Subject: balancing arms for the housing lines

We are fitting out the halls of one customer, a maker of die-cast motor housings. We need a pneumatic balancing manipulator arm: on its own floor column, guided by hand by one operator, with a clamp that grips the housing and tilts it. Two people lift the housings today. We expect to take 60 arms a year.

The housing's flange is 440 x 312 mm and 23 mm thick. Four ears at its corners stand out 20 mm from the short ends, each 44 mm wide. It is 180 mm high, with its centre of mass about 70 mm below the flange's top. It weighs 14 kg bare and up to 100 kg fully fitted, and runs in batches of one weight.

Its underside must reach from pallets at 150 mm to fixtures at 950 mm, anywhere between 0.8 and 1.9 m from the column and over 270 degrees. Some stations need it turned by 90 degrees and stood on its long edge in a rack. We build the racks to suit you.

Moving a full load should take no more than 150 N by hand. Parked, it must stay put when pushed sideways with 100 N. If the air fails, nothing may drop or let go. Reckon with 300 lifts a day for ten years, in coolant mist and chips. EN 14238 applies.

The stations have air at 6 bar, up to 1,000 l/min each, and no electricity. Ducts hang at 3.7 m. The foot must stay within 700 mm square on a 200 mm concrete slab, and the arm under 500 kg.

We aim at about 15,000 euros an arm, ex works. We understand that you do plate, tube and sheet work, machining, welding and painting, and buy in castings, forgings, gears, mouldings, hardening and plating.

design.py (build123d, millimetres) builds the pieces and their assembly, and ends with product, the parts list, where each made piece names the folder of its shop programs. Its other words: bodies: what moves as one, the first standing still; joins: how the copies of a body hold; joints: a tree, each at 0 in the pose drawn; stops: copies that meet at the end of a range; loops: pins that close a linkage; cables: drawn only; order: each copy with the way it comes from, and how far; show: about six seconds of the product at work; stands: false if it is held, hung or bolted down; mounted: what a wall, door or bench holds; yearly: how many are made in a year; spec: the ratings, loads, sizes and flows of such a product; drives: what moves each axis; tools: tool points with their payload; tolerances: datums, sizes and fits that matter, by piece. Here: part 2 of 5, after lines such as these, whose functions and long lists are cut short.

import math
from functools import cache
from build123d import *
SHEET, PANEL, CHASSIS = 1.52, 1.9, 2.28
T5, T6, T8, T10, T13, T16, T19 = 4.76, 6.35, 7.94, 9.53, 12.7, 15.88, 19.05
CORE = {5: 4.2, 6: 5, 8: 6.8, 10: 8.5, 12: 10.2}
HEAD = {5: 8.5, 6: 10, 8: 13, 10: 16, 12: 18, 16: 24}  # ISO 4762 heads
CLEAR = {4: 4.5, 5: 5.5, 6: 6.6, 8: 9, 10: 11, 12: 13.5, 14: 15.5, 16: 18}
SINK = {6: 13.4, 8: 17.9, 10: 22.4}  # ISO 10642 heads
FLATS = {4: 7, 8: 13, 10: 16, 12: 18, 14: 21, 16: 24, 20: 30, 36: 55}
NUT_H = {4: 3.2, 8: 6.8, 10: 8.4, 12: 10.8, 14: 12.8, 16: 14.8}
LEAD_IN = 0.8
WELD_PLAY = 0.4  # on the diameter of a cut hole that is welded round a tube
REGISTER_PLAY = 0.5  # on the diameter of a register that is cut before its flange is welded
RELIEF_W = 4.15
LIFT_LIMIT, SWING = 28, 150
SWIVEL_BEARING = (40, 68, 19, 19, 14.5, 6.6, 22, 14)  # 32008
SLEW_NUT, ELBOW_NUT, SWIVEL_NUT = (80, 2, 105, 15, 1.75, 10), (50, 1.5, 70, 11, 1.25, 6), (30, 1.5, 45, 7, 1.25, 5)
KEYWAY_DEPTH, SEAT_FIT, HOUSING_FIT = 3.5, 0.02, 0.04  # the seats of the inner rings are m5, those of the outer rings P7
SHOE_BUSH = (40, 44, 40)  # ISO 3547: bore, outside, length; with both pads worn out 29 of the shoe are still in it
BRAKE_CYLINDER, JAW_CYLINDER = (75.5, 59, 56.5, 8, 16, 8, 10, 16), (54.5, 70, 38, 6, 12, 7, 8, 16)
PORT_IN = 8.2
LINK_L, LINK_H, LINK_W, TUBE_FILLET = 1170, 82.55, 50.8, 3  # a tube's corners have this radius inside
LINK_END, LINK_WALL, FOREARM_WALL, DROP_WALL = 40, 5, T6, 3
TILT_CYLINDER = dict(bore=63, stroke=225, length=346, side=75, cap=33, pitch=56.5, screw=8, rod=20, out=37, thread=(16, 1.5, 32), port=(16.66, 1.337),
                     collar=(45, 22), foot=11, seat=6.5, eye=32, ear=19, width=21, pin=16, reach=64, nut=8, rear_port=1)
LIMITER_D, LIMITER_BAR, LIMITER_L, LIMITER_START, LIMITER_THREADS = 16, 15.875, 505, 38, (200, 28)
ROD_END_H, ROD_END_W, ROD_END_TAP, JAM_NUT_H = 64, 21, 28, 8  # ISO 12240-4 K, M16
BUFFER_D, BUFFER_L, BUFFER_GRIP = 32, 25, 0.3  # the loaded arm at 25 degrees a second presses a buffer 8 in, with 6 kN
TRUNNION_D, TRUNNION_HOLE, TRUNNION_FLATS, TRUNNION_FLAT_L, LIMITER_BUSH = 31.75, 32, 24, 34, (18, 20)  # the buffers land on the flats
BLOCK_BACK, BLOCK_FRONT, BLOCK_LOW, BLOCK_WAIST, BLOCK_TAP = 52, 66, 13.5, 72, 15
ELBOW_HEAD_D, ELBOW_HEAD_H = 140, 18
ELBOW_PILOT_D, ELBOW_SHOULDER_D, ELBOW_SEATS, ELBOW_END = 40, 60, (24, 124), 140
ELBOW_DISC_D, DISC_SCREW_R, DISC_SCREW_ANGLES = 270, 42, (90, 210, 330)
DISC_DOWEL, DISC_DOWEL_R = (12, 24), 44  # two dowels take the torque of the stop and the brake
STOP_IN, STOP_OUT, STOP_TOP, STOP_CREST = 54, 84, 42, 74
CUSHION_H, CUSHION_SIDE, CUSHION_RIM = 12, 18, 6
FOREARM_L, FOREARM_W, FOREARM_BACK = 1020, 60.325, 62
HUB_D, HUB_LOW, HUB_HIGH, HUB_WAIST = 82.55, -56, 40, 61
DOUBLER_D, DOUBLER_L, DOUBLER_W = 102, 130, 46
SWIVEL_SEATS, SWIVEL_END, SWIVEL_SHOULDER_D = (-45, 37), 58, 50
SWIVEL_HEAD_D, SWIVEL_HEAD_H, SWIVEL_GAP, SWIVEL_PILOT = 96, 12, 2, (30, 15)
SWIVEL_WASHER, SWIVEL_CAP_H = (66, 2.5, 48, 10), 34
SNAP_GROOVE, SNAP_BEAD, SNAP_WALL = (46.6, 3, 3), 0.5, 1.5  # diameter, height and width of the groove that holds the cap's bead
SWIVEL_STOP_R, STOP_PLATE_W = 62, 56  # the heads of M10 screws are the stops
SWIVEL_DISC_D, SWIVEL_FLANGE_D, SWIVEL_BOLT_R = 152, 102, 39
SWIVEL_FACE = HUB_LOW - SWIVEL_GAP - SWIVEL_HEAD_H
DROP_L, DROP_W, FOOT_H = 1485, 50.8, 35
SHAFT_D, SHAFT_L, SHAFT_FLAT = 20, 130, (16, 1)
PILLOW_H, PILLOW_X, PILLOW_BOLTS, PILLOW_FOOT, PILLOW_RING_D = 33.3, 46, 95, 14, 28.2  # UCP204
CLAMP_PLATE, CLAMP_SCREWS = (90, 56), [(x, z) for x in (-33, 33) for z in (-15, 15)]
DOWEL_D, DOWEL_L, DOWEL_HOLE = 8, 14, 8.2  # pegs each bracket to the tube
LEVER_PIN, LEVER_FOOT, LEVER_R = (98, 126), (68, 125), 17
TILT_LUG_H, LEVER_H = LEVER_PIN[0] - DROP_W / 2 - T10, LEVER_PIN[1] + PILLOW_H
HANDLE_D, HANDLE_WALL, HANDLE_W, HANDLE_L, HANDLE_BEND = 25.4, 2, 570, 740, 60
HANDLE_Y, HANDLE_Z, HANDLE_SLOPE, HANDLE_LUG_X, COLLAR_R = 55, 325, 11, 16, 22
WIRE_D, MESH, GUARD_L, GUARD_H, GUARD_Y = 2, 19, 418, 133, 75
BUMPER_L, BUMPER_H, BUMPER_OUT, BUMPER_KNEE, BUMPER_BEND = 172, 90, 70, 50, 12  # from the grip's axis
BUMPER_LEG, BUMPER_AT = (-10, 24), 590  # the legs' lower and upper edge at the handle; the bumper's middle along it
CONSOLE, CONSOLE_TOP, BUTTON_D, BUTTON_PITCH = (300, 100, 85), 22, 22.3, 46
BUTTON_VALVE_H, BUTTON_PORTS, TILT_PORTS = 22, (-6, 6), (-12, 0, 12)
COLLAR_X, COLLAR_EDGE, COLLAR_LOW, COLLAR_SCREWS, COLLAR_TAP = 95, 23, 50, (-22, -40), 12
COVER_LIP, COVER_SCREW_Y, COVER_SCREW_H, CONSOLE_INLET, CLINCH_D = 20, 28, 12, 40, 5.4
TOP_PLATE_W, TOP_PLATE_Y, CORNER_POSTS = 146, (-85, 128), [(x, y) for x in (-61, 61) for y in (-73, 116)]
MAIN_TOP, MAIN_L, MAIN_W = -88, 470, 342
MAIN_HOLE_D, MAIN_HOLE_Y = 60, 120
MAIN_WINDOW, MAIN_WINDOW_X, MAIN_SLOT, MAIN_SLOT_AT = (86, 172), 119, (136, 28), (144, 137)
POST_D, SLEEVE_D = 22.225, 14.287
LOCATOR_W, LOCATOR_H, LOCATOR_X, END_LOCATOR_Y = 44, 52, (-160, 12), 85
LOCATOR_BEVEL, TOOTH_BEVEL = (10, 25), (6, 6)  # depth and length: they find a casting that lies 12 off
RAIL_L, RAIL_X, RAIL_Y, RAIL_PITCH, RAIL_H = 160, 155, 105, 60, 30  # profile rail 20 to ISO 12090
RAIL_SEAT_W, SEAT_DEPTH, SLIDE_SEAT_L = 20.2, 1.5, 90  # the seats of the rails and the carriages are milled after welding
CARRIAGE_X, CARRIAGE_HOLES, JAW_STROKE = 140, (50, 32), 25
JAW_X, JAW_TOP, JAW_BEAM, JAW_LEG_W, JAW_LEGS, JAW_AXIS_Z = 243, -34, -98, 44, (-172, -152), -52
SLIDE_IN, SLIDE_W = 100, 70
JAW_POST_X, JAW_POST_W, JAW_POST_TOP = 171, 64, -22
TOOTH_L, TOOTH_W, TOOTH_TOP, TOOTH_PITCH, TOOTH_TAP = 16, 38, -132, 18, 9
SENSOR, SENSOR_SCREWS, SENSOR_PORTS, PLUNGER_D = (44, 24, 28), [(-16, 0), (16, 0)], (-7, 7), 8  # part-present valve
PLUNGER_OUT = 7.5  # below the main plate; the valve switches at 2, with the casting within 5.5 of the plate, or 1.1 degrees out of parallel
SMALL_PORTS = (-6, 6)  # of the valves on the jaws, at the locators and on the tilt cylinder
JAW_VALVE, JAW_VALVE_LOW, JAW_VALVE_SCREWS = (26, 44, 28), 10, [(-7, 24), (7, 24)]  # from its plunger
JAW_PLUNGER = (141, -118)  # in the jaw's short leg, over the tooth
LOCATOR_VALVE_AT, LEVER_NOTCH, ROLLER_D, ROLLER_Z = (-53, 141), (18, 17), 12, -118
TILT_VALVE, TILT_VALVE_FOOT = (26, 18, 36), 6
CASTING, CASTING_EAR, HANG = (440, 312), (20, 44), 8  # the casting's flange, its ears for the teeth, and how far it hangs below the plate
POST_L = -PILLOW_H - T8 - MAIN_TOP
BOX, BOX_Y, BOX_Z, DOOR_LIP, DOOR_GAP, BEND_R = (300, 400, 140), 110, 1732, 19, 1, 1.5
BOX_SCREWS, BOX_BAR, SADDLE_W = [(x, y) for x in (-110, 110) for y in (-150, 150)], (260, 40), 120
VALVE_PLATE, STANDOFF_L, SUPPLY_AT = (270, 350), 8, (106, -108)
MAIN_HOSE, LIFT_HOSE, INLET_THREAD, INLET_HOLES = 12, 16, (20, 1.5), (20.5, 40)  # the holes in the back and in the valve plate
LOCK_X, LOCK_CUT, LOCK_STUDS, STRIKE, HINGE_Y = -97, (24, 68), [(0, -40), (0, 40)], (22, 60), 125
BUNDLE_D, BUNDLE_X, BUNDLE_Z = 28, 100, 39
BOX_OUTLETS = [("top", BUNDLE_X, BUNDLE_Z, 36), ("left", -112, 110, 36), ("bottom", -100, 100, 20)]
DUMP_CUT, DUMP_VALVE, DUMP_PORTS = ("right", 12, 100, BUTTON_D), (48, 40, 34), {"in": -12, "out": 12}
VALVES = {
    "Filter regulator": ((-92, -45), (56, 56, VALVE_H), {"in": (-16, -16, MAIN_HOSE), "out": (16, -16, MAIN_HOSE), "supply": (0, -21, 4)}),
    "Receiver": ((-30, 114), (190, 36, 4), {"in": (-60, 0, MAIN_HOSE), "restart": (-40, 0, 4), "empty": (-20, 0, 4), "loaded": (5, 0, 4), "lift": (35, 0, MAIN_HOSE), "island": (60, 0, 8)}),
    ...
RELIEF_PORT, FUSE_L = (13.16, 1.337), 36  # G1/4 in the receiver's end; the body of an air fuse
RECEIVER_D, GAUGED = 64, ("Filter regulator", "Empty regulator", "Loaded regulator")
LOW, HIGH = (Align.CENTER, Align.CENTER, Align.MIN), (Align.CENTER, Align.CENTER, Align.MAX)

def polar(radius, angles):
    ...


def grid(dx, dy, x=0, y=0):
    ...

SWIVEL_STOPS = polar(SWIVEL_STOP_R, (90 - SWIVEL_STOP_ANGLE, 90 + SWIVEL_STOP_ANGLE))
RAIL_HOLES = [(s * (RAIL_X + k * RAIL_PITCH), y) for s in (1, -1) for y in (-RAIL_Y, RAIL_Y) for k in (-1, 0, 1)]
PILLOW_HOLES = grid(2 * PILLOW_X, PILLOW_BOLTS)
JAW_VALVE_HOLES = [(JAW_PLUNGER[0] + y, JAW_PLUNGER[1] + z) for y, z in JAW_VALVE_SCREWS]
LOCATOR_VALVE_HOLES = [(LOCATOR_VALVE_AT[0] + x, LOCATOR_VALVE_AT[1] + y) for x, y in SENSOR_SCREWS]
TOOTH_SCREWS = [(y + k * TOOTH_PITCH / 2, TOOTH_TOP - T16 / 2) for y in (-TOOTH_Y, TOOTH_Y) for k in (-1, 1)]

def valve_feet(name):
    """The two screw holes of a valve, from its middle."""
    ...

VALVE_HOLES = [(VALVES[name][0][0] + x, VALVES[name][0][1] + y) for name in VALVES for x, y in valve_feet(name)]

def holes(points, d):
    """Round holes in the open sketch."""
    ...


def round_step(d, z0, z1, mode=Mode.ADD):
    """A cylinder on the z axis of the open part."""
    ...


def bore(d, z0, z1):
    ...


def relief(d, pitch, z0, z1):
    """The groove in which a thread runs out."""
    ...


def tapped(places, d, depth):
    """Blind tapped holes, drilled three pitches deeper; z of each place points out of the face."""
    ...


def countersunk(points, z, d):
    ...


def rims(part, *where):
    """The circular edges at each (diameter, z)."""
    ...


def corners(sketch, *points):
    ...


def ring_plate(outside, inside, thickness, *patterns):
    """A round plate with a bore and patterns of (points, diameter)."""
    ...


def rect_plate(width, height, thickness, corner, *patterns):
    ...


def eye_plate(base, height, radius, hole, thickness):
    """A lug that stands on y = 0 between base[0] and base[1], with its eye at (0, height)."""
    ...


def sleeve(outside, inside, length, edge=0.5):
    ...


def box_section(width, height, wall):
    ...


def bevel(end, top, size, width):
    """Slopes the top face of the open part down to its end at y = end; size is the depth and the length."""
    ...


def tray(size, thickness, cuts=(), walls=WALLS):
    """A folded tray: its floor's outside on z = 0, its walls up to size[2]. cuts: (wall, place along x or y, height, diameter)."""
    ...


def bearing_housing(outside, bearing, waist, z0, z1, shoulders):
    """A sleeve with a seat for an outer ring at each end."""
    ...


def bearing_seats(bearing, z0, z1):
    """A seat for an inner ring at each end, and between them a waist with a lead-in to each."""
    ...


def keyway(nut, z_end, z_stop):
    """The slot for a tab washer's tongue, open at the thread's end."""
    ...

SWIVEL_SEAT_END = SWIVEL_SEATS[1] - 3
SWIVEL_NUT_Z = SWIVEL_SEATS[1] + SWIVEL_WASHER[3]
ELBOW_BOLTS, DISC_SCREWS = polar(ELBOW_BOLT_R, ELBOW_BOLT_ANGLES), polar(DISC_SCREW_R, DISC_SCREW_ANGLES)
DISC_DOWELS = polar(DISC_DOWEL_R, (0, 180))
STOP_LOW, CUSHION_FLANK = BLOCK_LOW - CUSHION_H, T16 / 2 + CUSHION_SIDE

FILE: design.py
@cache
def make_elbow_disc():
    with BuildPart() as disc:
        add(ring_plate(ELBOW_DISC_D, ELBOW_SHOULDER_D + WELD_PLAY, T10, (DISC_DOWELS, DISC_DOWEL[0])))
        countersunk(DISC_SCREWS, T10, 8)
    return disc.part


@cache
def make_elbow_dog():  # from the elbow's axis; at each end of the swing a flank lies flat on the buffer
    flank = [Vector(x, -CUSHION_FLANK).rotate(Axis.Z, 180 - SWING) for x in (STOP_IN, STOP_OUT)]
    with BuildPart() as dog:
        with BuildSketch():
            Polygon(*[(p.X, -p.Y) for p in flank], *[(p.X, p.Y) for p in reversed(flank)], align=None)
        extrude(amount=T10)
    return dog.part


@cache
def make_elbow_stop():  # from the elbow's axis and the disc's face; its step bears under the block
    with BuildPart() as stop:
        with BuildSketch() as outline:
            Polygon((STOP_IN, STOP_LOW), (STOP_OUT, STOP_LOW), (STOP_OUT, BLOCK_LOW), (STOP_CREST, STOP_TOP), (BLOCK_FRONT, STOP_TOP), (BLOCK_FRONT, BLOCK_LOW),
                    (STOP_IN, BLOCK_LOW), align=None)
            chamfer(outline.vertices().group_by(Axis.Y)[0], 1)
        extrude(amount=T16)
    return stop.part


@cache
def make_elbow_buffer():  # polyurethane of 95 Shore A; it is stretched over the stop's foot, and the disc shuts it in
    length = STOP_OUT - STOP_IN
    with BuildPart() as buffer:
        with BuildSketch():
            RectangleRounded(length + 2 * CUSHION_RIM, 2 * CUSHION_FLANK, CUSHION_RIM)
            Rectangle(length - BUFFER_GRIP, T16 - BUFFER_GRIP, mode=Mode.SUBTRACT)
        extrude(amount=CUSHION_H)
    return buffer.part


# ================================================================ forearm and swivel
SWIVEL_BOLTS = polar(SWIVEL_BOLT_R, range(0, 360, 90))
HUB_SHOULDERS = (SWIVEL_SEATS[0] + SWIVEL_BEARING[2], SWIVEL_SEATS[1] - SWIVEL_BEARING[2])


@cache
def make_forearm_flange():
    return ring_plate(ELBOW_HEAD_D, ELBOW_PILOT_D, T19, (ELBOW_BOLTS, CLEAR[10]))


@cache
def make_forearm_tube():
    with BuildPart() as tube:
        extrude(Pos(-FOREARM_BACK, 0, 0) * box_section(FOREARM_W, FOREARM_W, FOREARM_WALL), amount=FOREARM_L + FOREARM_BACK)
        with Locations((FOREARM_L, 0, 0)):
            Cylinder((HUB_D + WELD_PLAY) / 2, 2 * FOREARM_W, mode=Mode.SUBTRACT)
    return tube.part


@cache
def make_forearm_cap():
    return rect_plate(FOREARM_W - 2, FOREARM_W - 2, T5, FOREARM_WALL + TUBE_FILLET, ([(0, 0)], 5))  # the hole vents the tube


@cache
def make_swivel_hub():
    return bearing_housing(HUB_D, SWIVEL_BEARING, HUB_WAIST, HUB_LOW, HUB_HIGH, HUB_SHOULDERS)


def hub_collar(length, width, thickness, *patterns):
    """A ring round the hub with a tongue along +x."""
    with BuildPart() as collar:
        with BuildSketch():
            Circle(DOUBLER_D / 2)
            RectangleRounded(length, width, 8, align=(Align.MIN, Align.CENTER))
            holes([(0, 0)], HUB_D + WELD_PLAY)
            for points, d in patterns:
                holes(points, d)
        extrude(amount=thickness)
    return collar.part


@cache
def make_hub_doubler():
    return hub_collar(DOUBLER_L, DOUBLER_W, T5)


@cache
def make_swivel_stop_plate():
    return hub_collar(SWIVEL_DISC_D / 2, STOP_PLATE_W, T8, ([(SWIVEL_STOP_R, 0)], CLEAR[10]))


@cache
def make_swivel_spindle():
    (d, pitch), (pilot, pilot_h) = SWIVEL_NUT[:2], SWIVEL_PILOT
    with BuildPart() as spindle:
        round_step(pilot - 0.05, SWIVEL_FACE - pilot_h, SWIVEL_FACE)
        round_step(SWIVEL_HEAD_D, SWIVEL_FACE, SWIVEL_FACE + SWIVEL_HEAD_H)
        round_step(SWIVEL_SHOULDER_D, SWIVEL_FACE, SWIVEL_SEATS[0])
        bearing_seats(SWIVEL_BEARING, SWIVEL_SEATS[0], SWIVEL_SEAT_END)
        round_step(d, SWIVEL_SEAT_END, SWIVEL_END)
        relief(d, pitch, SWIVEL_SEAT_END, SWIVEL_SEAT_END + RELIEF_W)
        chamfer(rims(spindle, (d, SWIVEL_END), (SWIVEL_SHOULDER_D, SWIVEL_SEATS[0])), 1.2)
        chamfer(rims(spindle, (pilot - 0.05, SWIVEL_FACE - pilot_h), (SWIVEL_BEARING[0] + SEAT_FIT, SWIVEL_SEAT_END)), LEAD_IN)
        with BuildSketch(Plane.XY.offset(SWIVEL_FACE)):
            with Locations(*SWIVEL_BOLTS):
                Circle(8 / 2)
        extrude(amount=SWIVEL_HEAD_H, mode=Mode.SUBTRACT)
        keyway(SWIVEL_NUT, SWIVEL_END, SWIVEL_NUT_Z - 2)
    return spindle.part


@cache
def make_swivel_washer():  # presses the inner ring, covers the hub's bore and carries the cap
    rim, rim_h, boss, height = SWIVEL_WASHER
    with BuildPart() as washer:
        round_step(rim, 0, rim_h)
        round_step(boss, rim_h, height)
        bore(boss + 1, SNAP_GROOVE[1], SNAP_GROOVE[1] + SNAP_GROOVE[2])
        round_step(SNAP_GROOVE[0], 0, height - 1)
        bore(SWIVEL_NUT[0] + 0.5, 0, height)
        chamfer(rims(washer, (boss, height)), LEAD_IN)
    return washer.part


@cache
def make_swivel_disc():
    return ring_plate(SWIVEL_DISC_D, SWIVEL_PILOT[0] + WELD_PLAY, T8, (SWIVEL_BOLTS, CLEAR[8]), (SWIVEL_STOPS, CLEAR[10]))


@cache
def make_drop_flange():
    return ring_plate(SWIVEL_FLANGE_D, SWIVEL_PILOT[0] + REGISTER_PLAY, T13, (SWIVEL_BOLTS, CLEAR[8]))


# ================================================================ drop tube, tilt and handle
def shut_length(c):
    """From pin to pin with the rod fully in."""
    return c["eye"] + c["length"] + c["out"] + c["nut"] + c["reach"]


TILT_TOP = LEVER_PIN[1] + shut_length(TILT_CYLINDER)
DOWEL_PLACES = [(DROP_L + FOOT_H - z, s * DROP_W / 2, 0) for z, s in ((HANDLE_Z, -1), (TILT_TOP, 1))]


@cache
def make_drop_tube():
    with BuildPart() as tube:
        extrude(box_section(DROP_W, DROP_W, DROP_WALL), amount=DROP_L)
        with Locations(*DOWEL_PLACES):
            Cylinder(DOWEL_HOLE / 2, 4 * DROP_WALL, rotation=(90, 0, 0), mode=Mode.SUBTRACT)
    return tube.part


@cache
def make_tube_foot():  # the tilt axis is its z and the tube stands on +y; the set screw's hole
    with BuildPart() as foot:
        with BuildSketch():
            Circle(DROP_W / 2)
            Rectangle(DROP_W, FOOT_H, align=(Align.CENTER, Align.MIN))
            holes([(0, 0)], SHAFT_D)
        extrude(amount=DROP_W / 2, both=True)
        Cylinder(8 / 2, DROP_W, align=LOW, rotation=(0, 90, 0), mode=Mode.SUBTRACT)
    return foot.part


@cache
def make_tilt_shaft():
    with BuildPart() as shaft:
        Cylinder(SHAFT_D / 2 - 0.015, SHAFT_L)
        chamfer(shaft.edges().filter_by(GeomType.CIRCLE), LEAD_IN)
        with Locations((SHAFT_D - SHAFT_FLAT[1], 0, 0)):  # the set screw's flat
            Box(SHAFT_D, SHAFT_D, SHAFT_FLAT[0], mode=Mode.SUBTRACT)
    return shaft.part


@cache
def make_clamp_plate():
    return rect_plate(*CLAMP_PLATE, T10, 6, (CLAMP_SCREWS, CLEAR[8]))


@cache
def make_bracket_plate():
    return rect_plate(*CLAMP_PLATE, T10, 6, (CLAMP_SCREWS, 8), ([(0, 0)], DOWEL_D))


@cache
def make_tilt_lug():
    return eye_plate((-LEVER_R - 2, LEVER_R + 2), TILT_LUG_H, LEVER_R, TILT_CYLINDER["pin"], T8)


@cache
def make_tilt_lever():
    return eye_plate([y - LEVER_PIN[0] for y in LEVER_FOOT], LEVER_H, LEVER_R, TILT_CYLINDER["pin"], T8)


@cache
def make_handle_lug():
    return eye_plate((-COLLAR_R - 2, COLLAR_R + 2), HANDLE_Y - DROP_W / 2 - T10, COLLAR_R, HANDLE_D + WELD_PLAY, T8)


HANDLE_PATH = [(0, 0), (HANDLE_W / 2, 0), (HANDLE_W / 2, -HANDLE_L), (0, -HANDLE_L)]


@cache
def make_handle_half():  # the loop is bent in two halves and butt-welded
    with BuildPart() as half:
        with BuildLine() as path:
            FilletPolyline(*HANDLE_PATH, radius=HANDLE_BEND)
        with BuildSketch(Plane.YZ):
            Circle(HANDLE_D / 2)
            Circle(HANDLE_D / 2 - HANDLE_WALL, mode=Mode.SUBTRACT)
        sweep(path=path.wire())
    return half.part


@cache
def make_bumper():  # bent from plate, its legs coped to the handle; it keeps the column off the hand on the grip
    half, (low, high) = BUMPER_H / 2, BUMPER_LEG
    with BuildPart() as bumper:
        with BuildSketch(Plane.XZ):
            Polygon((BUMPER_KNEE, -half), (BUMPER_OUT, -half), (BUMPER_OUT, half), (BUMPER_KNEE, half), (0, high), (0, low), (BUMPER_KNEE, low), align=None)
            holes([(0, 0)], HANDLE_D)
        extrude(amount=BUMPER_L / 2, both=True)
        fillet(bumper.edges().filter_by(Axis.Z).group_by(Axis.X)[-1], BUMPER_BEND)
        with BuildSketch():
            RectangleRounded(2 * (BUMPER_OUT - T5), BUMPER_L - 2 * T5, BUMPER_BEND - T5)
        extrude(amount=BUMPER_H, both=True, mode=Mode.SUBTRACT)
    return bumper.part


@cache
def make_console_collar():  # the console bears on its +x edge
    with BuildPart() as collar:
        with BuildSketch():
            Circle(COLLAR_R)
            Polygon((-3, -COLLAR_LOW), (COLLAR_EDGE, -COLLAR_LOW), (COLLAR_EDGE, COLLAR_R), (0, COLLAR_R), (-3, 0), align=None)
            holes([(0, 0)], HANDLE_D + WELD_PLAY)
        extrude(amount=T13)
        tapped([Location((COLLAR_EDGE, y, T13 / 2), (0, 90, 0)) for y in COLLAR_SCREWS], 6, COLLAR_TAP)
    return collar.part


BUTTONS = [((k - 2.5) * BUTTON_PITCH, 0) for k in range(6)]  # release, clamp, tilt, brakes, start, stop
TILT_BUTTON = 2
COVER = (CONSOLE[0] - 2 * PANEL, CONSOLE[1] - 2 * PANEL - 1, COVER_LIP)
CONSOLE_FIXINGS = [("top", s * COLLAR_X, CONSOLE_TOP - z, CLEAR[6]) for s in (-1, 1) for z in COLLAR_SCREWS]
COVER_FIXINGS = [(wall, s * COVER_SCREW_Y, CONSOLE[2] - COVER_SCREW_H, CLEAR[4]) for wall in ("left", "right") for s in (-1, 1)]
CONSOLE_VENTS = [("bottom", along, up, 8) for _, along, up, _ in CONSOLE_FIXINGS]  # the valves' exhaust, and the driver's way to the fixings
CONSOLE_CUTS = CONSOLE_FIXINGS + CONSOLE_VENTS + COVER_FIXINGS + [("left", 0, CONSOLE_INLET, BOX_OUTLETS[0][3])]
COVER_HOLES = [(wall, along, COVER_SCREW_H, CLINCH_D) for wall, along, _, _ in COVER_FIXINGS]


def pierce(points, d, thickness):
    with Locations(*points):
        Cylinder(d / 2, thickness, align=LOW, mode=Mode.SUBTRACT)


@cache
def make_console():
    with BuildPart() as console:
        add(tray(CONSOLE, PANEL, CONSOLE_CUTS))
        pierce(BUTTONS, BUTTON_D, PANEL)  # IEC 60947-5-1 panel holes
    return console.part


@cache
def make_console_cover():
    return tray(COVER, PANEL, COVER_HOLES, ("left", "right"))


# ================================================================ clamp
@cache
def make_top_plate():
    with BuildPart() as plate:
        with BuildSketch():
            with Locations((0, sum(TOP_PLATE_Y) / 2)):
                RectangleRounded(TOP_PLATE_W, TOP_PLATE_Y[1] - TOP_PLATE_Y[0], 6)
            holes(PILLOW_HOLES, CLEAR[10])
            holes(CORNER_POSTS, CLEAR[8])
        extrude(amount=T8)
    return plate.part


@cache
def make_main_plate():
    with BuildPart() as plate:
        with BuildSketch():
            RectangleRounded(MAIN_L, MAIN_W, 8)
            holes([(0, -MAIN_HOLE_Y), (0, MAIN_HOLE_Y)], MAIN_HOLE_D)
            with GridLocations(2 * MAIN_WINDOW_X, 1, 2, 1):
                RectangleRounded(*MAIN_WINDOW, 15, mode=Mode.SUBTRACT)
            with GridLocations(2 * MAIN_SLOT_AT[0], 2 * MAIN_SLOT_AT[1], 2, 2):
                SlotOverall(*MAIN_SLOT, mode=Mode.SUBTRACT)
            with Locations((LOCATOR_VALVE_AT[0], MAIN_W / 2)):
                Rectangle(*LEVER_NOTCH, align=(Align.CENTER, Align.MAX), mode=Mode.SUBTRACT)
            holes([(0, 0)], PLUNGER_D + 5)
            for points, d in ((PILLOW_HOLES, 10), (CORNER_POSTS, 8), (RAIL_HOLES + SENSOR_SCREWS + LOCATOR_VALVE_HOLES, 5)):
                holes(points, d)
        extrude(amount=T13)
        with BuildSketch(Plane.XY.offset(T13)):
            with GridLocations(2 * RAIL_X, 2 * RAIL_Y, 2, 2):
                SlotCenterToCenter(RAIL_L, RAIL_SEAT_W)
        extrude(amount=-SEAT_DEPTH, mode=Mode.SUBTRACT)
    return plate.part


@cache
def make_post():
    return sleeve(POST_D, CLEAR[10], POST_L)


@cache
def make_corner_post():
    return sleeve(SLEEVE_D, CLEAR[8], POST_L)


@cache
def make_locator():  # its bevelled face is toward the casting
    with BuildPart() as finger:
        with BuildSketch() as outline:
            Rectangle(LOCATOR_W, LOCATOR_H, align=(Align.CENTER, Align.MAX))
            fillet(outline.vertices().group_by(Axis.Y)[0], 12)
        extrude(amount=T13)
        bevel(-LOCATOR_H, T13, LOCATOR_BEVEL, LOCATOR_W)
    return finger.part


JAW_CYLINDER_SCREWS = grid(JAW_CYLINDER[2], JAW_CYLINDER[2], 0, JAW_AXIS_Z)


@cache
def make_cylinder_post():
    with BuildPart() as post:
        with BuildSketch() as outline:
            with Locations((0, MAIN_TOP)):
                Rectangle(JAW_POST_W, JAW_POST_TOP - MAIN_TOP, align=(Align.CENTER, Align.MIN))
            fillet(outline.vertices().group_by(Axis.Y)[-1], 6)
            holes([(0, JAW_AXIS_Z)], SLEEVE_D + 3)
            holes(JAW_CYLINDER_SCREWS, CLEAR[6])
        extrude(amount=T10)
    return post.part


@cache
def make_jaw():
    half, inner = MAIN_W / 2, MAIN_W / 2 - JAW_LEG_W
    with BuildPart() as jaw:
        with BuildSketch() as outline:
            Polygon((-half, JAW_TOP), (-half, JAW_LEGS[0]), (-inner, JAW_LEGS[0]), (-inner, JAW_BEAM), (inner, JAW_BEAM), (inner, JAW_LEGS[1]), (half, JAW_LEGS[1]), (half, JAW_TOP), align=None)
            fillet(corners(outline, (-half, JAW_TOP), (half, JAW_TOP), (-inner, JAW_BEAM), (inner, JAW_BEAM), (-half, JAW_LEGS[0]), (-inner, JAW_LEGS[0])), 10)
            holes([(0, JAW_AXIS_Z), JAW_PLUNGER], CLEAR[8])
            holes(JAW_VALVE_HOLES, 5)
        extrude(amount=T10)
        countersunk(TOOTH_SCREWS, T10, 6)
    return jaw.part


SLIDE = (JAW_X - SLIDE_IN, SLIDE_W)


@cache
def make_jaw_slide():  # x from the carriage's middle, y from the rail; its seat is toward +z
    with BuildPart() as slide:
        with BuildSketch() as outline:
            with Locations((SLIDE_IN - CARRIAGE_X, 0)):
                Rectangle(*SLIDE, align=(Align.MIN, Align.CENTER))
            fillet(outline.vertices().group_by(Axis.X)[0], 8)
            holes(grid(*CARRIAGE_HOLES), CLEAR[5])
        extrude(amount=T8)
        with Locations((SLIDE_IN - CARRIAGE_X, 0, T8)):
            Box(SLIDE_SEAT_L, SLIDE_W, SEAT_DEPTH, align=(Align.MIN, Align.CENTER, Align.MAX), mode=Mode.SUBTRACT)
    return slide.part


@cache
def make_jaw_tooth():  # its back bears on the jaw at y = 0, and the casting lies on z = 0
    with BuildPart() as tooth:
        with BuildSketch() as outline:
            Rectangle(TOOTH_W, TOOTH_L, align=(Align.CENTER, Align.MAX))
            chamfer(outline.vertices().group_by(Axis.Y)[0], 4)
        extrude(amount=T16)
        bevel(-TOOTH_L, T16, TOOTH_BEVEL, TOOTH_W)
        tapped([Location((s * TOOTH_PITCH / 2, 0, T16 / 2), (-90, 0, 0)) for s in (-1, 1)], 6, TOOTH_TAP)
    return tooth.part


PUSH_SLEEVE_L = JAW_X - JAW_POST_X - JAW_CYLINDER[5]


@cache
def make_push_sleeve():
    return sleeve(SLEEVE_D, CLEAR[8], PUSH_SLEEVE_L)


# ================================================================ control box
DOOR, BOX_CUTS = (*BOX[:2], DOOR_LIP), BOX_OUTLETS + [DUMP_CUT]


@cache
def make_control_box():
    with BuildPart() as box:
        add(tray(BOX, SHEET, BOX_CUTS))
        pierce(BOX_SCREWS, CLEAR[8], SHEET)
        pierce([SUPPLY_AT], INLET_HOLES[0], SHEET)
    return box.part


@cache
def make_box_door():
    with BuildPart() as door:
        add(tray(DOOR, SHEET))
        with Locations((LOCK_X, 0)):
            Box(*LOCK_CUT, SHEET, align=LOW, mode=Mode.SUBTRACT)
            pierce(LOCK_STUDS, CLEAR[4], SHEET)
    return door.part


@cache
def make_lock_strike():
    return rect_plate(*STRIKE, CHASSIS, 1)


@cache
def make_valve_plate():
    return rect_plate(*VALVE_PLATE, T6, 8, (BOX_SCREWS, CLEAR[8]), ([SUPPLY_AT], INLET_HOLES[1]), (VALVE_HOLES, 5))


@cache
def make_standoff():
    return sleeve(POST_D, CLEAR[8], STANDOFF_L)


# ================================================================ bought: fasteners
def hexagon(flats, z0, z1, mode=Mode.ADD):
    with BuildSketch(Plane.XY.offset(z0)) as outline:
        RegularPolygon(flats / 2, 6, major_radius=False)
    extrude(outline.sketch, amount=z1 - z0, mode=mode)


def key_size(d):
    return {5: 4, 6: 5, 8: 6, 10: 8, 12: 10, 16: 14}[d]


@cache
def make_cap_screw(d, length):  # ISO 4762
    with BuildPart() as screw:
        round_step(HEAD[d], 0, d)
        round_step(d, -length, 0)
        hexagon(key_size(d), 0.45 * d, d, Mode.SUBTRACT)
    return screw.part


@cache
def make_button_screw(d, length):  # ISO 7380
    head, height = {4: (7.6, 2.2), 6: (10.5, 3.3), 8: (14, 4.4)}[d]
    with BuildPart() as screw:
        with BuildSketch(Plane.XZ):
            Polygon((0, -length), (d / 2, -length), (d / 2, 0), (head / 2, 0), (head / 2, 0.15 * height), (0.45 * head, 0.5 * height), (0.25 * head, height), (0, height), align=None)
        revolve(axis=Axis.Z)
        hexagon(0.62 * d, 0.3 * height, height, Mode.SUBTRACT)
    return screw.part


@cache
def make_sunk_screw(d, length):  # ISO 10642
    with BuildPart() as screw:
        with BuildSketch(Plane.XZ):
            Polygon((0, -length), (d / 2, -length), (d / 2, (d - SINK[d]) / 2), (SINK[d] / 2, 0), (0, 0), align=None)
        revolve(axis=Axis.Z)
        hexagon(0.62 * d, -0.4 * d, 0, Mode.SUBTRACT)
    return screw.part


@cache
def make_set_screw(d, length):  # ISO 4026
    with BuildPart() as screw:
        round_step(d, -length, 0)
        hexagon(d / 2, -0.4 * d, 0, Mode.SUBTRACT)
    return screw.part


@cache
def make_bolt(d, length):  # ISO 4017
    with BuildPart() as bolt:
        hexagon(FLATS[d], 0, {10: 6.4, 14: 8.8}[d])
        round_step(d, -length, 0)
    return bolt.part


@cache
def make_nut(d, height=None):  # ISO 4032, or ISO 4035 with its height
    with BuildPart() as nut:
        hexagon(FLATS[d], 0, height or NUT_H[d])
        bore(d, 0, height or NUT_H[d])
    return nut.part


@cache
def make_washer(inside, outside, thickness):
    return ring_plate(outside, inside, thickness)


@cache
def make_threaded_rod(d, length):
    with BuildPart() as rod:
        round_step(d, -length, 0)
    return rod.part


@cache
def make_dowel(d, length):  # ISO 2338
    with BuildPart() as dowel:
        round_step(d, 0, length)
        chamfer(dowel.edges().filter_by(GeomType.CIRCLE), 0.1 * d)
    return dowel.part


@cache
def make_locknut(nut):  # DIN 981
    d, _, outside, height, _, _ = nut
    with BuildPart() as ring:
        round_step(outside, 0, height)
        chamfer(rims(ring, (outside, 0)), 0.25 * height)
        bore(d, 0, height)
        with PolarLocations(outside / 2, 4):
            Box(6, 7, 2 * height, mode=Mode.SUBTRACT)
    return ring.part


@cache
def make_tab_washer(nut):  # DIN 5406, one tab bent into the nut's slot
    d, _, outside, height, thickness, tab = nut
    with BuildPart() as washer:
        with BuildSketch():
            Circle(outside / 2 - 4)
            with PolarLocations(outside / 2 - 3, 13):
                Rectangle(6, 6)
            holes([(0, 0)], d + 0.3)
            with Locations((d / 2, 0)):
                Rectangle(2 * KEYWAY_DEPTH - 1, tab)
        extrude(amount=thickness)
        with Locations((outside / 2 - 1.5, 0, 0)):
            Box(thickness, 6, height / 2, align=LOW)
    return washer.part


@cache
def make_clinch_nut():  # M4; the sheet's face is z = 0
    with BuildPart() as nut:
        round_step(7.9, 0, 2)
        round_step(CLINCH_D, -0.9, 0)
        bore(4, -0.9, 2)
    return nut.part


# ================================================================ bought: bearings and seals
def taper_cones(bearing):
    """The rollers' lean, their own half angle, the distance from the cones' apex to their middle, and that apex."""
    inside, outside, width, inner_w, _, roller, _, angle = bearing
    radius, angle = (inside + outside) / 4, math.radians(angle)
    lean = math.atan2(math.sin(angle), math.cos(angle) + roller / (2 * radius))
    slant = radius / math.sin(lean)
    return lean, angle - lean, slant, width - 0.53 * inner_w - slant * math.cos(lean)


@cache
def make_outer_ring(bearing):  # its back on z = 0
    apex, slope, height = taper_cones(bearing)[3], math.tan(math.radians(bearing[7])), bearing[4]
    with BuildPart() as ring:
        round_step(bearing[1], 0, height)
        chamfer(rims(ring, (bearing[1], 0)), 1)
        Cone(0.04 - apex * slope, 0.04 + (height - apex) * slope, height, align=LOW, mode=Mode.SUBTRACT)
    return ring.part


@cache
def make_inner_ring(bearing):  # with its rollers; its back on z = the bearing's width
    inside, _, width, inner_w, _, roller, count, _ = bearing
    lean, half, slant, apex = taper_cones(bearing)
    length, low, high = 0.68 * inner_w, width - 0.87 * inner_w, width - 0.19 * inner_w
    r_low, r_high = [(z - apex) * math.tan(lean - half) + 0.05 for z in (low, high)]
    with BuildPart() as ring:
        with BuildSketch(Plane.XZ):
            Polygon((inside / 2, width - inner_w), (r_low + 0.12 * roller, width - inner_w), (r_low + 0.12 * roller, low), (r_low, low), (r_high, high),
                    (r_high + 0.35 * roller, high), (r_high + 0.35 * roller, width), (inside / 2 + 1, width), (inside / 2, width - 1), align=None)
        revolve(axis=Axis.Z)
        with Locations(*[Rot(0, 0, 360 * k / count) * Pos(0, 0, apex) * Rot(0, math.degrees(lean), 0) * Pos(0, 0, slant) for k in range(count)]):
            Cone((slant - length / 2) * math.tan(half), (slant + length / 2) * math.tan(half), length)
    return ring.part


@cache
def make_shaft_seal(shaft, outside, width):  # DIN 3760 A, its air side on z = 0
    r, room = shaft / 2, (outside - shaft) / 2
    case = [(0.93, 0), (1, 0.1), (1, 0.9), (0.93, 1), (0.76, 1), (0.72, 0.28)]
    lip = [(0.3, 0.28), (0.3, 0.95), (0.2, 0.95), (0, 0.72), (0.18, 0.28), (0.2, 0)]
    with BuildPart() as seal:
        with BuildSketch(Plane.XZ):
            Polygon(*[(r + a * room, b * width) for a, b in case + lip], align=None)
        revolve(axis=Axis.Z)
    return seal.part


@cache
def make_limiter_bush():  # ISO 3547
    return sleeve(LIMITER_BUSH[0], LIMITER_D, LIMITER_BUSH[1], 0.3)


@cache
def make_shoe_bush():
    return sleeve(SHOE_BUSH[1], SHOE_BUSH[0], SHOE_BUSH[2], 0.6)


@cache
def make_buffer():  # its bore grips the rod
    return sleeve(BUFFER_D, LIMITER_BAR - BUFFER_GRIP, BUFFER_L, 1)


@cache
def make_cap(outside, height, crown, wall):
    with BuildPart() as cap:
        round_step(outside, 0, height)
        fillet(rims(cap, (outside, height)), crown)
        offset(amount=-wall, openings=cap.faces().sort_by(Axis.Z)[0])
    return cap.part


@cache
def make_swivel_cap():
    mouth, top = SWIVEL_WASHER[2] / 2, SNAP_GROOVE[1] + SNAP_GROOVE[2] - SWIVEL_WASHER[1] - 0.2
    with BuildPart() as cap:
        add(make_cap(2 * (mouth + SNAP_WALL), SWIVEL_CAP_H, 12, SNAP_WALL))
        with BuildSketch(Plane.XZ):
            Polygon((mouth, top), (mouth - SNAP_BEAD, top - SNAP_BEAD), (mouth, top - 4 * SNAP_BEAD), align=None)
        revolve(axis=Axis.Z)
    return cap.part

@cache
def make_pillow_housing():  # UCP204: the shaft lies along y
    hub = 65 - PILLOW_H
    with BuildPart() as housing:
        with BuildSketch():
            RectangleRounded(127, 38, 11)
        extrude(amount=PILLOW_FOOT)
        fillet(housing.edges().group_by(Axis.Z)[-1], 2)
        with BuildSketch(Plane.XZ):
            with Locations((0, PILLOW_H)):
                Circle(hub)
            Polygon((-1.12 * hub, PILLOW_FOOT / 2), (1.12 * hub, PILLOW_FOOT / 2), (hub, PILLOW_H), (-hub, PILLOW_H), align=None)
        extrude(amount=11.3, both=True)
        with Locations(Pos(0, 0, PILLOW_H) * Rot(0, 30, 0)):  # grease nipple
            Cylinder(3, hub + 7, align=LOW)
        with Locations(Location((0, 0, PILLOW_H), (90, 0, 0))):
            Cylinder(14.15, 38, mode=Mode.SUBTRACT)
            with Locations((0, 0, -13), (0, 0, 13)):
                Cylinder(22, 9, mode=Mode.SUBTRACT)
        with BuildSketch():
            with GridLocations(PILLOW_BOLTS, 1, 2, 1):
                SlotOverall(18, 13)
        extrude(amount=PILLOW_FOOT, mode=Mode.SUBTRACT)
    return housing.part


GRUBS = [Pos(0, 0, 14.5) * Rot(0, 0, a) * Pos(SHAFT_D / 2, 0, 0) * Rot(0, 90, 0) for a in (30, 150)]  # z = 0 is on the shaft


@cache
def make_pillow_ring():  # its long end, toward +z, is tapped for two grub screws
    with BuildPart() as ring:
        round_step(PILLOW_RING_D, -12.7, 18.3)
        bore(SHAFT_D, -12.7, 18.3)
        with Locations(*GRUBS):
            Cylinder(6 / 2, 10, mode=Mode.SUBTRACT)
    return ring.part


def rail_section(play):
    w, waist, h = 10 + play, 7.3 + play, 17.5
    with BuildSketch(Plane.YZ) as section:
        half = [(w, -play), (w, 0.45 * h), (waist, 0.58 * h), (waist, 0.68 * h), (w, 0.8 * h), (w, h + play)]
        Polygon(*half, *[(-y, z) for y, z in reversed(half)], align=None)
    return section.sketch


@cache
def make_rail():
    with BuildPart() as rail:
        extrude(rail_section(0), amount=RAIL_L / 2, both=True)
        with Locations((0, 0, 17.5)):
            with GridLocations(RAIL_PITCH, 1, 3, 1):
                CounterBoreHole(3, 4.75, 8.5)
    return rail.part


@cache
def make_carriage():
    with BuildPart() as carriage:
        with Locations((0, 0, 4.6)):
            Box(65.2, 44, RAIL_H - 4.6, align=LOW)
            Box(92.2, 42.6, RAIL_H - 6, align=LOW)
        extrude(rail_section(0.05), amount=RAIL_L, both=True, mode=Mode.SUBTRACT)
        with Locations(*[(x, y, RAIL_H) for x, y in grid(*CARRIAGE_HOLES)]):
            Cylinder(5 / 2, 6, align=HIGH, mode=Mode.SUBTRACT)
            Cylinder(CORE[5] / 2, 7.5, align=HIGH, mode=Mode.SUBTRACT)
    return carriage.part


# ================================================================ bought: air
PORT_DEPTH, EIGHTH = 12, (9.73, 0.907)


def cylinder_ports(c):
    """The rear and the front port, z pointing out."""
    return [Location((s * c["side"] / 2, 0, z), (0, 90 * s, 0)) for s, z in ((c["rear_port"], c["cap"] / 2), (1, c["length"] - c["cap"] / 2))]


def make_cylinder_barrel(c):  # its rear face on z = 0
    side, cap, length = c["side"], c["cap"], c["length"]
    with BuildPart() as barrel:
        with Locations((0, 0, 0), (0, 0, length - cap)):
            Box(side, side, cap, align=LOW)
        fillet(barrel.edges().filter_by(Axis.Z), 0.09 * side)
        round_step(1.065 * c["bore"], cap, length - cap)
        round_step(c["collar"][0], length, length + c["collar"][1])
        with Locations(*grid(c["pitch"], c["pitch"])):
            Cylinder(c["screw"] / 2 + 0.5, length, align=LOW)  # tie rods
            Cylinder(c["screw"] / 2, 2 * c["screw"], align=LOW, mode=Mode.SUBTRACT)
            bore(c["screw"], length - 2 * c["screw"], length)
        bore(c["bore"], cap, length - cap)
        bore(c["rod"] + 0.1, cap, length + c["collar"][1])
        with Locations(*cylinder_ports(c)):
            Cylinder(c["port"][0] / 2, PORT_DEPTH, align=HIGH, mode=Mode.SUBTRACT)
        with Locations(Location((-side / 2, 0, length - cap / 2), (0, 90, 0))):  # the cushion screw's recess
            Cylinder(0.07 * side, 0.08 * side, mode=Mode.SUBTRACT)
        with Locations(Location((-side / 2, 0.2 * side, cap / 2), (0, 90, 0))):  # and the rear one's
            Cylinder(0.04 * side, 0.08 * side, mode=Mode.SUBTRACT)
    return barrel.part


def make_cylinder_rod(c):  # fully in, in the barrel's coordinates
    shoulder = c["length"] + c["out"]
    with BuildPart() as rod:
        round_step(c["bore"] - 0.2, c["cap"], c["length"] - c["cap"] - c["stroke"])
        round_step(c["rod"], c["cap"], shoulder)
        round_step(c["thread"][0], shoulder, shoulder + c["thread"][2])
    return rod.part


def make_rear_eye(c):  # the pin lies along x through the origin
    with BuildPart() as eye:
        with BuildSketch(Plane.XY.offset(c["eye"])):
            RectangleRounded(c["side"], c["side"], 0.09 * c["side"])
            holes(grid(c["pitch"], c["pitch"]), CLEAR[c["screw"]])
        extrude(amount=-c["foot"])
        with Locations(*grid(c["pitch"], c["pitch"])):
            bore(HEAD[c["screw"]] + 2, c["eye"] - c["foot"], c["eye"] - c["seat"])
        with BuildSketch(Plane.YZ):
            Circle(c["ear"])
            Rectangle(2 * c["ear"], c["eye"] - 1, align=(Align.CENTER, Align.MIN))
            holes([(0, 0)], c["pin"])
        extrude(amount=c["width"] / 2, both=True)
    return eye.part


def rod_eye(pin, ear, width, reach, shank, thread, depth):
    """The pin lies along x through the origin; the tapped shank points to -z."""
    with BuildPart() as eye:
        with BuildSketch(Plane.YZ):
            Circle(ear)
            Polygon((-ear, 0), (-shank / 2, -0.6 * reach), (shank / 2, -0.6 * reach), (ear, 0), align=None)
        extrude(amount=width / 2, both=True)
        round_step(shank, -reach, -0.55 * reach)
        Cylinder(pin / 2, 2 * width, rotation=(0, 90, 0), mode=Mode.SUBTRACT)
        bore(thread, -reach, depth - reach)
    return eye.part


def make_rod_eye(c):
    return rod_eye(c["pin"], 1.1 * c["ear"], c["width"], c["reach"], 1.6 * c["thread"][0], c["thread"][0], c["thread"][2] - c["nut"] + 4)


@cache
def make_limiter_eye():
    return rod_eye(LIMITER_D, 19, ROD_END_W, ROD_END_H, 22, LIMITER_D, ROD_END_TAP)


def compact_ports(c):
    return [Location((-c[0] / 2, 0, z), (0, -90, 0)) for z in (PORT_IN, c[1] - PORT_IN)]


@cache
def make_compact_body(c):  # its rear face on z = 0, its ports toward -x
    side, length, pitch, hole, rod = c[:5]
    with BuildPart() as body:
        with BuildSketch():
            RectangleRounded(side, side, 0.1 * side)
            holes(grid(pitch, pitch), hole)
            with Locations((side / 2, 0), (0, side / 2), (0, -side / 2)):  # sensor grooves
                Rectangle(6, 6, mode=Mode.SUBTRACT)
        extrude(amount=length)
        bore(rod + 0.1, 2 * PORT_IN, length)
        with Locations(*compact_ports(c)):
            Cylinder(EIGHTH[0] / 2, 7.5, align=HIGH, mode=Mode.SUBTRACT)
    return body.part


@cache
def make_compact_rod(c):
    _, length, _, _, d, out, thread, depth = c
    with BuildPart() as rod:
        round_step(d, 2 * PORT_IN, length + out)
        bore(thread, length + out - depth, length + out)
    return rod.part


def elbow_mouth(tube):
    """Where the tube enters a push-in elbow: reach and height."""
    return 12 + 1.5 * tube, 8 + tube


@cache
def make_air_elbow(thread, tube):  # every size has a stud 6 long
    reach, height = elbow_mouth(tube)
    with BuildPart() as elbow:
        round_step(thread, -6, 0)
        hexagon(thread + 3, 0, 5)
        round_step(tube + 6, 5, height + tube / 2 + 4)
        with Locations(Location((0, 0, height), (0, 90, 0))):
            Cylinder(tube / 2 + 2.5, reach, align=LOW)
            Cylinder(tube / 2 + 0.1, reach, align=LOW, mode=Mode.SUBTRACT)
        bore(0.7 * tube, -6, height)
    return elbow.part


def pilot_height(tube):
    """Where the pilot tube enters a blocking valve, above its main tube."""
    return elbow_mouth(tube)[1] + tube / 2 + 10


@cache
def make_blocking_valve(thread, tube, gauge=0):  # a swivel elbow whose head has the pilot port, the bleed button and the gauge
    reach, pilot = elbow_mouth(tube)[0], pilot_height(tube)
    with BuildPart() as valve:
        add(make_air_elbow(thread, tube))
        round_step(tube + 6, pilot - 6, pilot + 6)
        with Locations(Location((0, 0, pilot), (0, 90, 0))):
            Cylinder(4.5, reach, align=LOW)
            Cylinder(2.1, reach, align=LOW, mode=Mode.SUBTRACT)
            Cylinder(3, tube / 2 + 7, align=HIGH)
        if gauge:
            round_step(gauge, pilot + 6, pilot + 18)
    return valve.part


@cache
def make_air_fuse(thread):  # male below, female above
    with BuildPart() as valve:
        round_step(thread, -6, 0)
        hexagon(thread + 6, 0, FUSE_L)
        bore(thread, FUSE_L - PORT_DEPTH, FUSE_L)
        bore(0.7 * LIFT_HOSE, -6, FUSE_L)
    return valve.part


@cache
def make_silencer(thread):
    with BuildPart() as silencer:
        round_step(thread, -6, 0)
        hexagon(thread + 3, 0, 5)
        with Locations((0, 0, 5)):
            Cone(0.45 * thread, 0.3 * thread, 0.5 * thread, align=LOW)
            Cylinder(0.15 * thread, 0.75 * thread, align=LOW)  # the throttle's screw
    return silencer.part


@cache
def make_air_inlet():  # its shoulder is z = 0
    with BuildPart() as inlet:
        round_step(MAIN_HOSE + 4, -26, -14)
        round_step(INLET_THREAD[0], -14, 0)
        hexagon(24, 0, 8)
        round_step(12, 8, 28)
        bore(7.2, -26, 28)
        bore(MAIN_HOSE + 0.2, -26, -10)
    return inlet.part


@cache
def make_dump_valve():  # it bears inside the wall at z = 0; its ports are toward +y
    with BuildPart() as valve:
        Box(*DUMP_VALVE, align=HIGH)
        bore(22, -13, 0)
        with Locations(*[Location((x, DUMP_VALVE[1] / 2, -DUMP_VALVE[2] / 2), (-90, 0, 0)) for x in DUMP_PORTS.values()]):
            Cylinder(MAIN_HOSE / 2 + 3, 8, align=LOW)
            Cylinder(MAIN_HOSE / 2 + 0.1, 8, align=LOW, mode=Mode.SUBTRACT)
    return valve.part


@cache
def make_dump_knob():  # the wall's face is z = 0
    with BuildPart() as knob:
        round_step(22, -SHEET - 10, 0)
        round_step(30, 0, 6)
        round_step(42, 6, 28)
        fillet(rims(knob, (42, 28)), 3)
        with Locations((0, 15, 0)):  # for a padlock
            bore(6, 6, 28)
    return knob.part


@cache
def make_relief_valve():
    with BuildPart() as valve:
        round_step(RELIEF_PORT[0], -6, 0)
        hexagon(17, 0, 7)
        round_step(14, 7, 26)
        round_step(5, 26, 32)
        bore(6, -6, 14)
        with Locations((0, 0, 11)):
            Cylinder(2, 14, rotation=(90, 0, 0), mode=Mode.SUBTRACT)
    return valve.part


RELIEF_SEAT = Location((VALVES["Receiver"][1][0] / 2 - 14, 0, RECEIVER_D / 2 + 2), (0, 90, 0))


def valve_face(name):
    """How far the mouths of a valve's push-in ports stand from the valve plate."""
    return (RECEIVER_D + 2 if name == "Receiver" else VALVES[name][1][2]) + 8


@cache
def make_valve(name):  # its back on z = 0
    _, (w, h, d), ports = VALVES[name]
    with BuildPart() as valve:
        with BuildSketch():
            RectangleRounded(w, h, 3)
        extrude(amount=d)
        if name == "Receiver":
            with Locations(Location((0, 0, RECEIVER_D / 2 + 2), (0, 90, 0))):
                tank = Cylinder(RECEIVER_D / 2, w - 28, mode=Mode.PRIVATE)
            add(tank.fillet(14, tank.edges().filter_by(GeomType.CIRCLE)))
            with Locations(RELIEF_SEAT):
                Cylinder(RELIEF_PORT[0] / 2, 9, align=HIGH, mode=Mode.SUBTRACT)
            with Locations(Rot(0, 0, 180) * RELIEF_SEAT):  # drain cock
                Cylinder(6, 16, align=LOW)
        if name in GAUGED:
            with Locations(Location((0, h / 2, d / 2), (-90, 0, 0))):  # bonnet and knob
                Cone(0.45 * d, 0.3 * d, 14, align=LOW)
                Cylinder(0.28 * d, 34, align=LOW)
            with Locations((0, 7, d)):  # gauge
                Cylinder(13, 12, align=LOW)
        if name == "Filter regulator":
            with Locations(Location((0, -h / 2, d / 2), (90, 0, 0))):  # bowl and drain
                Cylinder(0.4 * d, 48, align=LOW)
                Cylinder(5, 60, align=LOW)
        if name == "Valve island":
            with Locations(Location((0, h / 2, BUNDLE_Z - PLATE_FRONT), (-90, 0, 0))):  # multi-tube plug
                Cylinder(BUNDLE_D / 2 + 3, 20, align=LOW)
            with Locations((0, 30, d), (0, -8, d), (0, -37, d)):  # joints between its valves
                Box(w, 1, 2, mode=Mode.SUBTRACT)
        for x, y, tube in ports.values():
            with Locations((x, y)):
                round_step(tube + 6, valve_face(name) - 10, valve_face(name))
                bore(tube + 0.2, valve_face(name) - 7, valve_face(name))
        pierce(valve_feet(name), CLEAR[5], d)
    return valve.part


PLATE_FRONT = SHEET + STANDOFF_L + T6
CASTING_TOP = MAIN_TOP - T13 - HANG
JAW_VALVE_PORTS = [Location((x, JAW_VALVE[1] - JAW_VALVE_LOW, JAW_VALVE[2] / 2), (-90, 0, 0)) for x in SMALL_PORTS]
LOCATOR_VALVE_PORTS = [Pos(x, 0, SENSOR[2]) for x in SMALL_PORTS]
TILT_VALVE_PORTS = [Location((TILT_VALVE[0] - TILT_VALVE_FOOT, 0, z), (0, 90, 0)) for z in SMALL_PORTS]


def small_ports(places):
    """Push-in ports for 4 mm tube on the open part."""
    with Locations(*places):
        Cylinder(5, 8, align=LOW)
        Cylinder(2.1, 8, align=LOW, mode=Mode.SUBTRACT)


@cache
def make_part_valve():  # a hanging casting is clear of its plunger; one that stands on something presses it
    with BuildPart() as valve:
        Box(*SENSOR, align=LOW)
        round_step(PLUNGER_D, -T13 - PLUNGER_OUT, 0)
        pierce(SENSOR_SCREWS, CLEAR[5], SENSOR[2])
        small_ports([Location((x, SENSOR[1] / 2, SENSOR[2] / 2), (-90, 0, 0)) for x in SENSOR_PORTS])
    return valve.part


@cache
def make_jaw_valve():  # its plunger stands 9 out of the jaw and switches at 2, with an ear over the tooth; it is drawn pressed in 6
    width, height, depth = JAW_VALVE
    with BuildPart() as valve:
        with Locations((0, height / 2 - JAW_VALVE_LOW)):
            Box(width, height, depth, align=LOW)
        tip = CASTING[0] / 2 + CASTING_EAR[0] - JAW_X - T10
        round_step(PLUNGER_D, tip, 0)
        fillet(rims(valve, (PLUNGER_D, tip)), 3)
        pierce(JAW_VALVE_SCREWS, CLEAR[5], depth)
        small_ports(JAW_VALVE_PORTS)
    return valve.part


@cache
def make_locator_valve():  # a turned casting lies on its roller; set on a rack, it leaves the roller as the clamp sinks
    roller = (CASTING[1] / 2 + ROLLER_D / 2 - LOCATOR_VALVE_AT[1], ROLLER_Z - MAIN_TOP)
    with BuildPart() as valve:
        Box(*SENSOR, align=LOW)
        with BuildSketch(Plane.YZ):
            with Locations((0, SENSOR[2] / 2)):
                Rectangle(roller[0] + 5, 12, align=(Align.MIN, Align.CENTER))
            with Locations(roller):
                Circle(ROLLER_D / 2)
                Rectangle(6, SENSOR[2] / 2 - roller[1], align=(Align.CENTER, Align.MIN))
        extrude(amount=5, both=True)
        pierce(SENSOR_SCREWS, CLEAR[5], SENSOR[2])
        small_ports(LOCATOR_VALVE_PORTS)
    return valve.part


@cache
def make_tilt_valve():  # its clip grips a tie rod on z, and its foot, toward -x, feels the piston's magnet through the barrel
    rod = TILT_CYLINDER["screw"] + 1
    with BuildPart() as valve:
        with BuildSketch():
            with Locations((TILT_VALVE[0] / 2 - TILT_VALVE_FOOT, 0)):
                Rectangle(*TILT_VALVE[:2])
            holes([(0, 0)], rod)
            Rectangle(TILT_VALVE_FOOT, rod, align=(Align.MAX, Align.CENTER), mode=Mode.SUBTRACT)
        extrude(amount=TILT_VALVE[2] / 2, both=True)
        small_ports(TILT_VALVE_PORTS)
    return valve.part


@cache
def make_button(kind):  # the panel's face is z = 0
    with BuildPart() as button:
        round_step(22, -PANEL - 10, 0)
        round_step(29, 0, 7)
        if kind == "stop":
            round_step(18, 7, 16)
            round_step(40, 16, 28)
            fillet(rims(button, (40, 28)), 8)
        elif kind == "selector":
            round_step(23, 7, 12)
            with Locations((0, 0, 12)):
                Box(7, 23, 14, align=LOW)
        else:
            round_step(22, 7, 11)
    return button.part


@cache
def make_button_valve(ports):
    with BuildPart() as valve:
        Box(30, 42, BUTTON_VALVE_H, align=HIGH)
        bore(22, -13, 0)
        with Locations(*[(0, y) for y in ports]):
            bore(4.2, -BUTTON_VALVE_H, 6 - BUTTON_VALVE_H)
    return valve.part


@cache
def make_grommet(hole, inside, panel):
    with BuildPart() as grommet:
        round_step(hole + 5, 0, 2)
        round_step(hole, -panel, 0)
        round_step(hole + 2, -panel - 2, -panel)
        bore(inside, -panel - 2, 2)
    return grommet.part


@cache
def make_hinge_leaf(pinned):  # the pin is z; the leaf lies on the wall at x = -4
    way = -1 if pinned else 1
    with BuildPart() as leaf:
        round_step(8, 0, 20 * way)
        with Locations((-3.25, -8 * way, 10 * way)):
            Box(1.5, 16, 20)
        if pinned:
            round_step(4, 0, 14)
        else:
            bore(4.1, 0, 16)
    return leaf.part


LOCK_DEPTH = DOOR_LIP + DOOR_GAP + CHASSIS


@cache
def make_lock_case():  # the door's face is z = 0
    with BuildPart() as case:
        with BuildSketch():
            RectangleRounded(LOCK_CUT[0] + 6, LOCK_CUT[1] + 20, 3)
        extrude(amount=4)
        Box(LOCK_CUT[0] - 0.2, LOCK_CUT[1] - 0.2, LOCK_DEPTH - 2, align=HIGH)
        with Locations((0, -26, 4)):
            Cylinder(7.5, 2, align=LOW)  # the release button
        with Locations(*LOCK_STUDS):
            round_step(4, -9, 0)
        bore(12.1, -LOCK_DEPTH, 4)
    return case.part


@cache
def make_lock_handle():  # with its spindle, whose square takes the tongue
    with BuildPart() as handle:
        with BuildSketch(Plane.XY.offset(4.1)):
            with Locations((0, 14)):
                RectangleRounded(16, 48, 3)
        extrude(amount=2.5)
        round_step(12, -LOCK_DEPTH, 4.1)
        Box(8, 8, LOCK_DEPTH + 2.5, align=HIGH)
        bore(4, -LOCK_DEPTH - 2.5, 8 - LOCK_DEPTH)
    return handle.part


@cache
def make_lock_tongue():
    with BuildPart() as tongue:
        with BuildSketch():
            with Locations((-17, 0)):
                SlotCenterToCenter(34, 18)
            Rectangle(8.1, 8.1, mode=Mode.SUBTRACT)
        extrude(amount=-3)
    return tongue.part


@cache
def make_guard():  # stock welded mesh, its four sides folded down; its wires drawn square
    def spread(span):
        return [(k + 0.5) * MESH - span / 2 - WIRE_D / 2 for k in range(span // MESH)]

    with BuildPart() as guard:
        for plane, row, span, height in ((Plane.XZ, GUARD_L, HANDLE_W, GUARD_H), (Plane.YZ, HANDLE_W, GUARD_L, GUARD_H + WIRE_D)):
            with BuildSketch(*[plane.offset(at) for at in spread(row)]):
                Rectangle(span + WIRE_D, height, align=(Align.CENTER, Align.MIN))
                Rectangle(span - WIRE_D, height - WIRE_D, align=(Align.CENTER, Align.MIN), mode=Mode.SUBTRACT)
        with BuildSketch(*[Plane.XY.offset(GUARD_H / 2 + at) for at in spread(GUARD_H)]):
            Rectangle(HANDLE_W + 3 * WIRE_D, GUARD_L + 3 * WIRE_D)
            Rectangle(HANDLE_W + WIRE_D, GUARD_L + WIRE_D, mode=Mode.SUBTRACT)
        extrude(amount=WIRE_D)
    return guard.part


@cache
def make_cable_tie(width, height, corner, bundle_at):
    """A band round a tube's section and the bundle beside it."""
    with BuildPart() as tie:
        for grow, mode in ((1.2, Mode.ADD), (0, Mode.SUBTRACT)):
            spans = tie_spans(width, height, corner, bundle_at, grow)
            with BuildSketch():
                with BuildLine():
                    for (a, b), (c, _) in zip(spans, spans[1:] + spans[:1]):
                        Line(a, b)
                        TangentArc(b, c, tangent=Vector(b) - Vector(a))
                make_face()
            extrude(amount=4, both=True, mode=mode)
    return tie.part
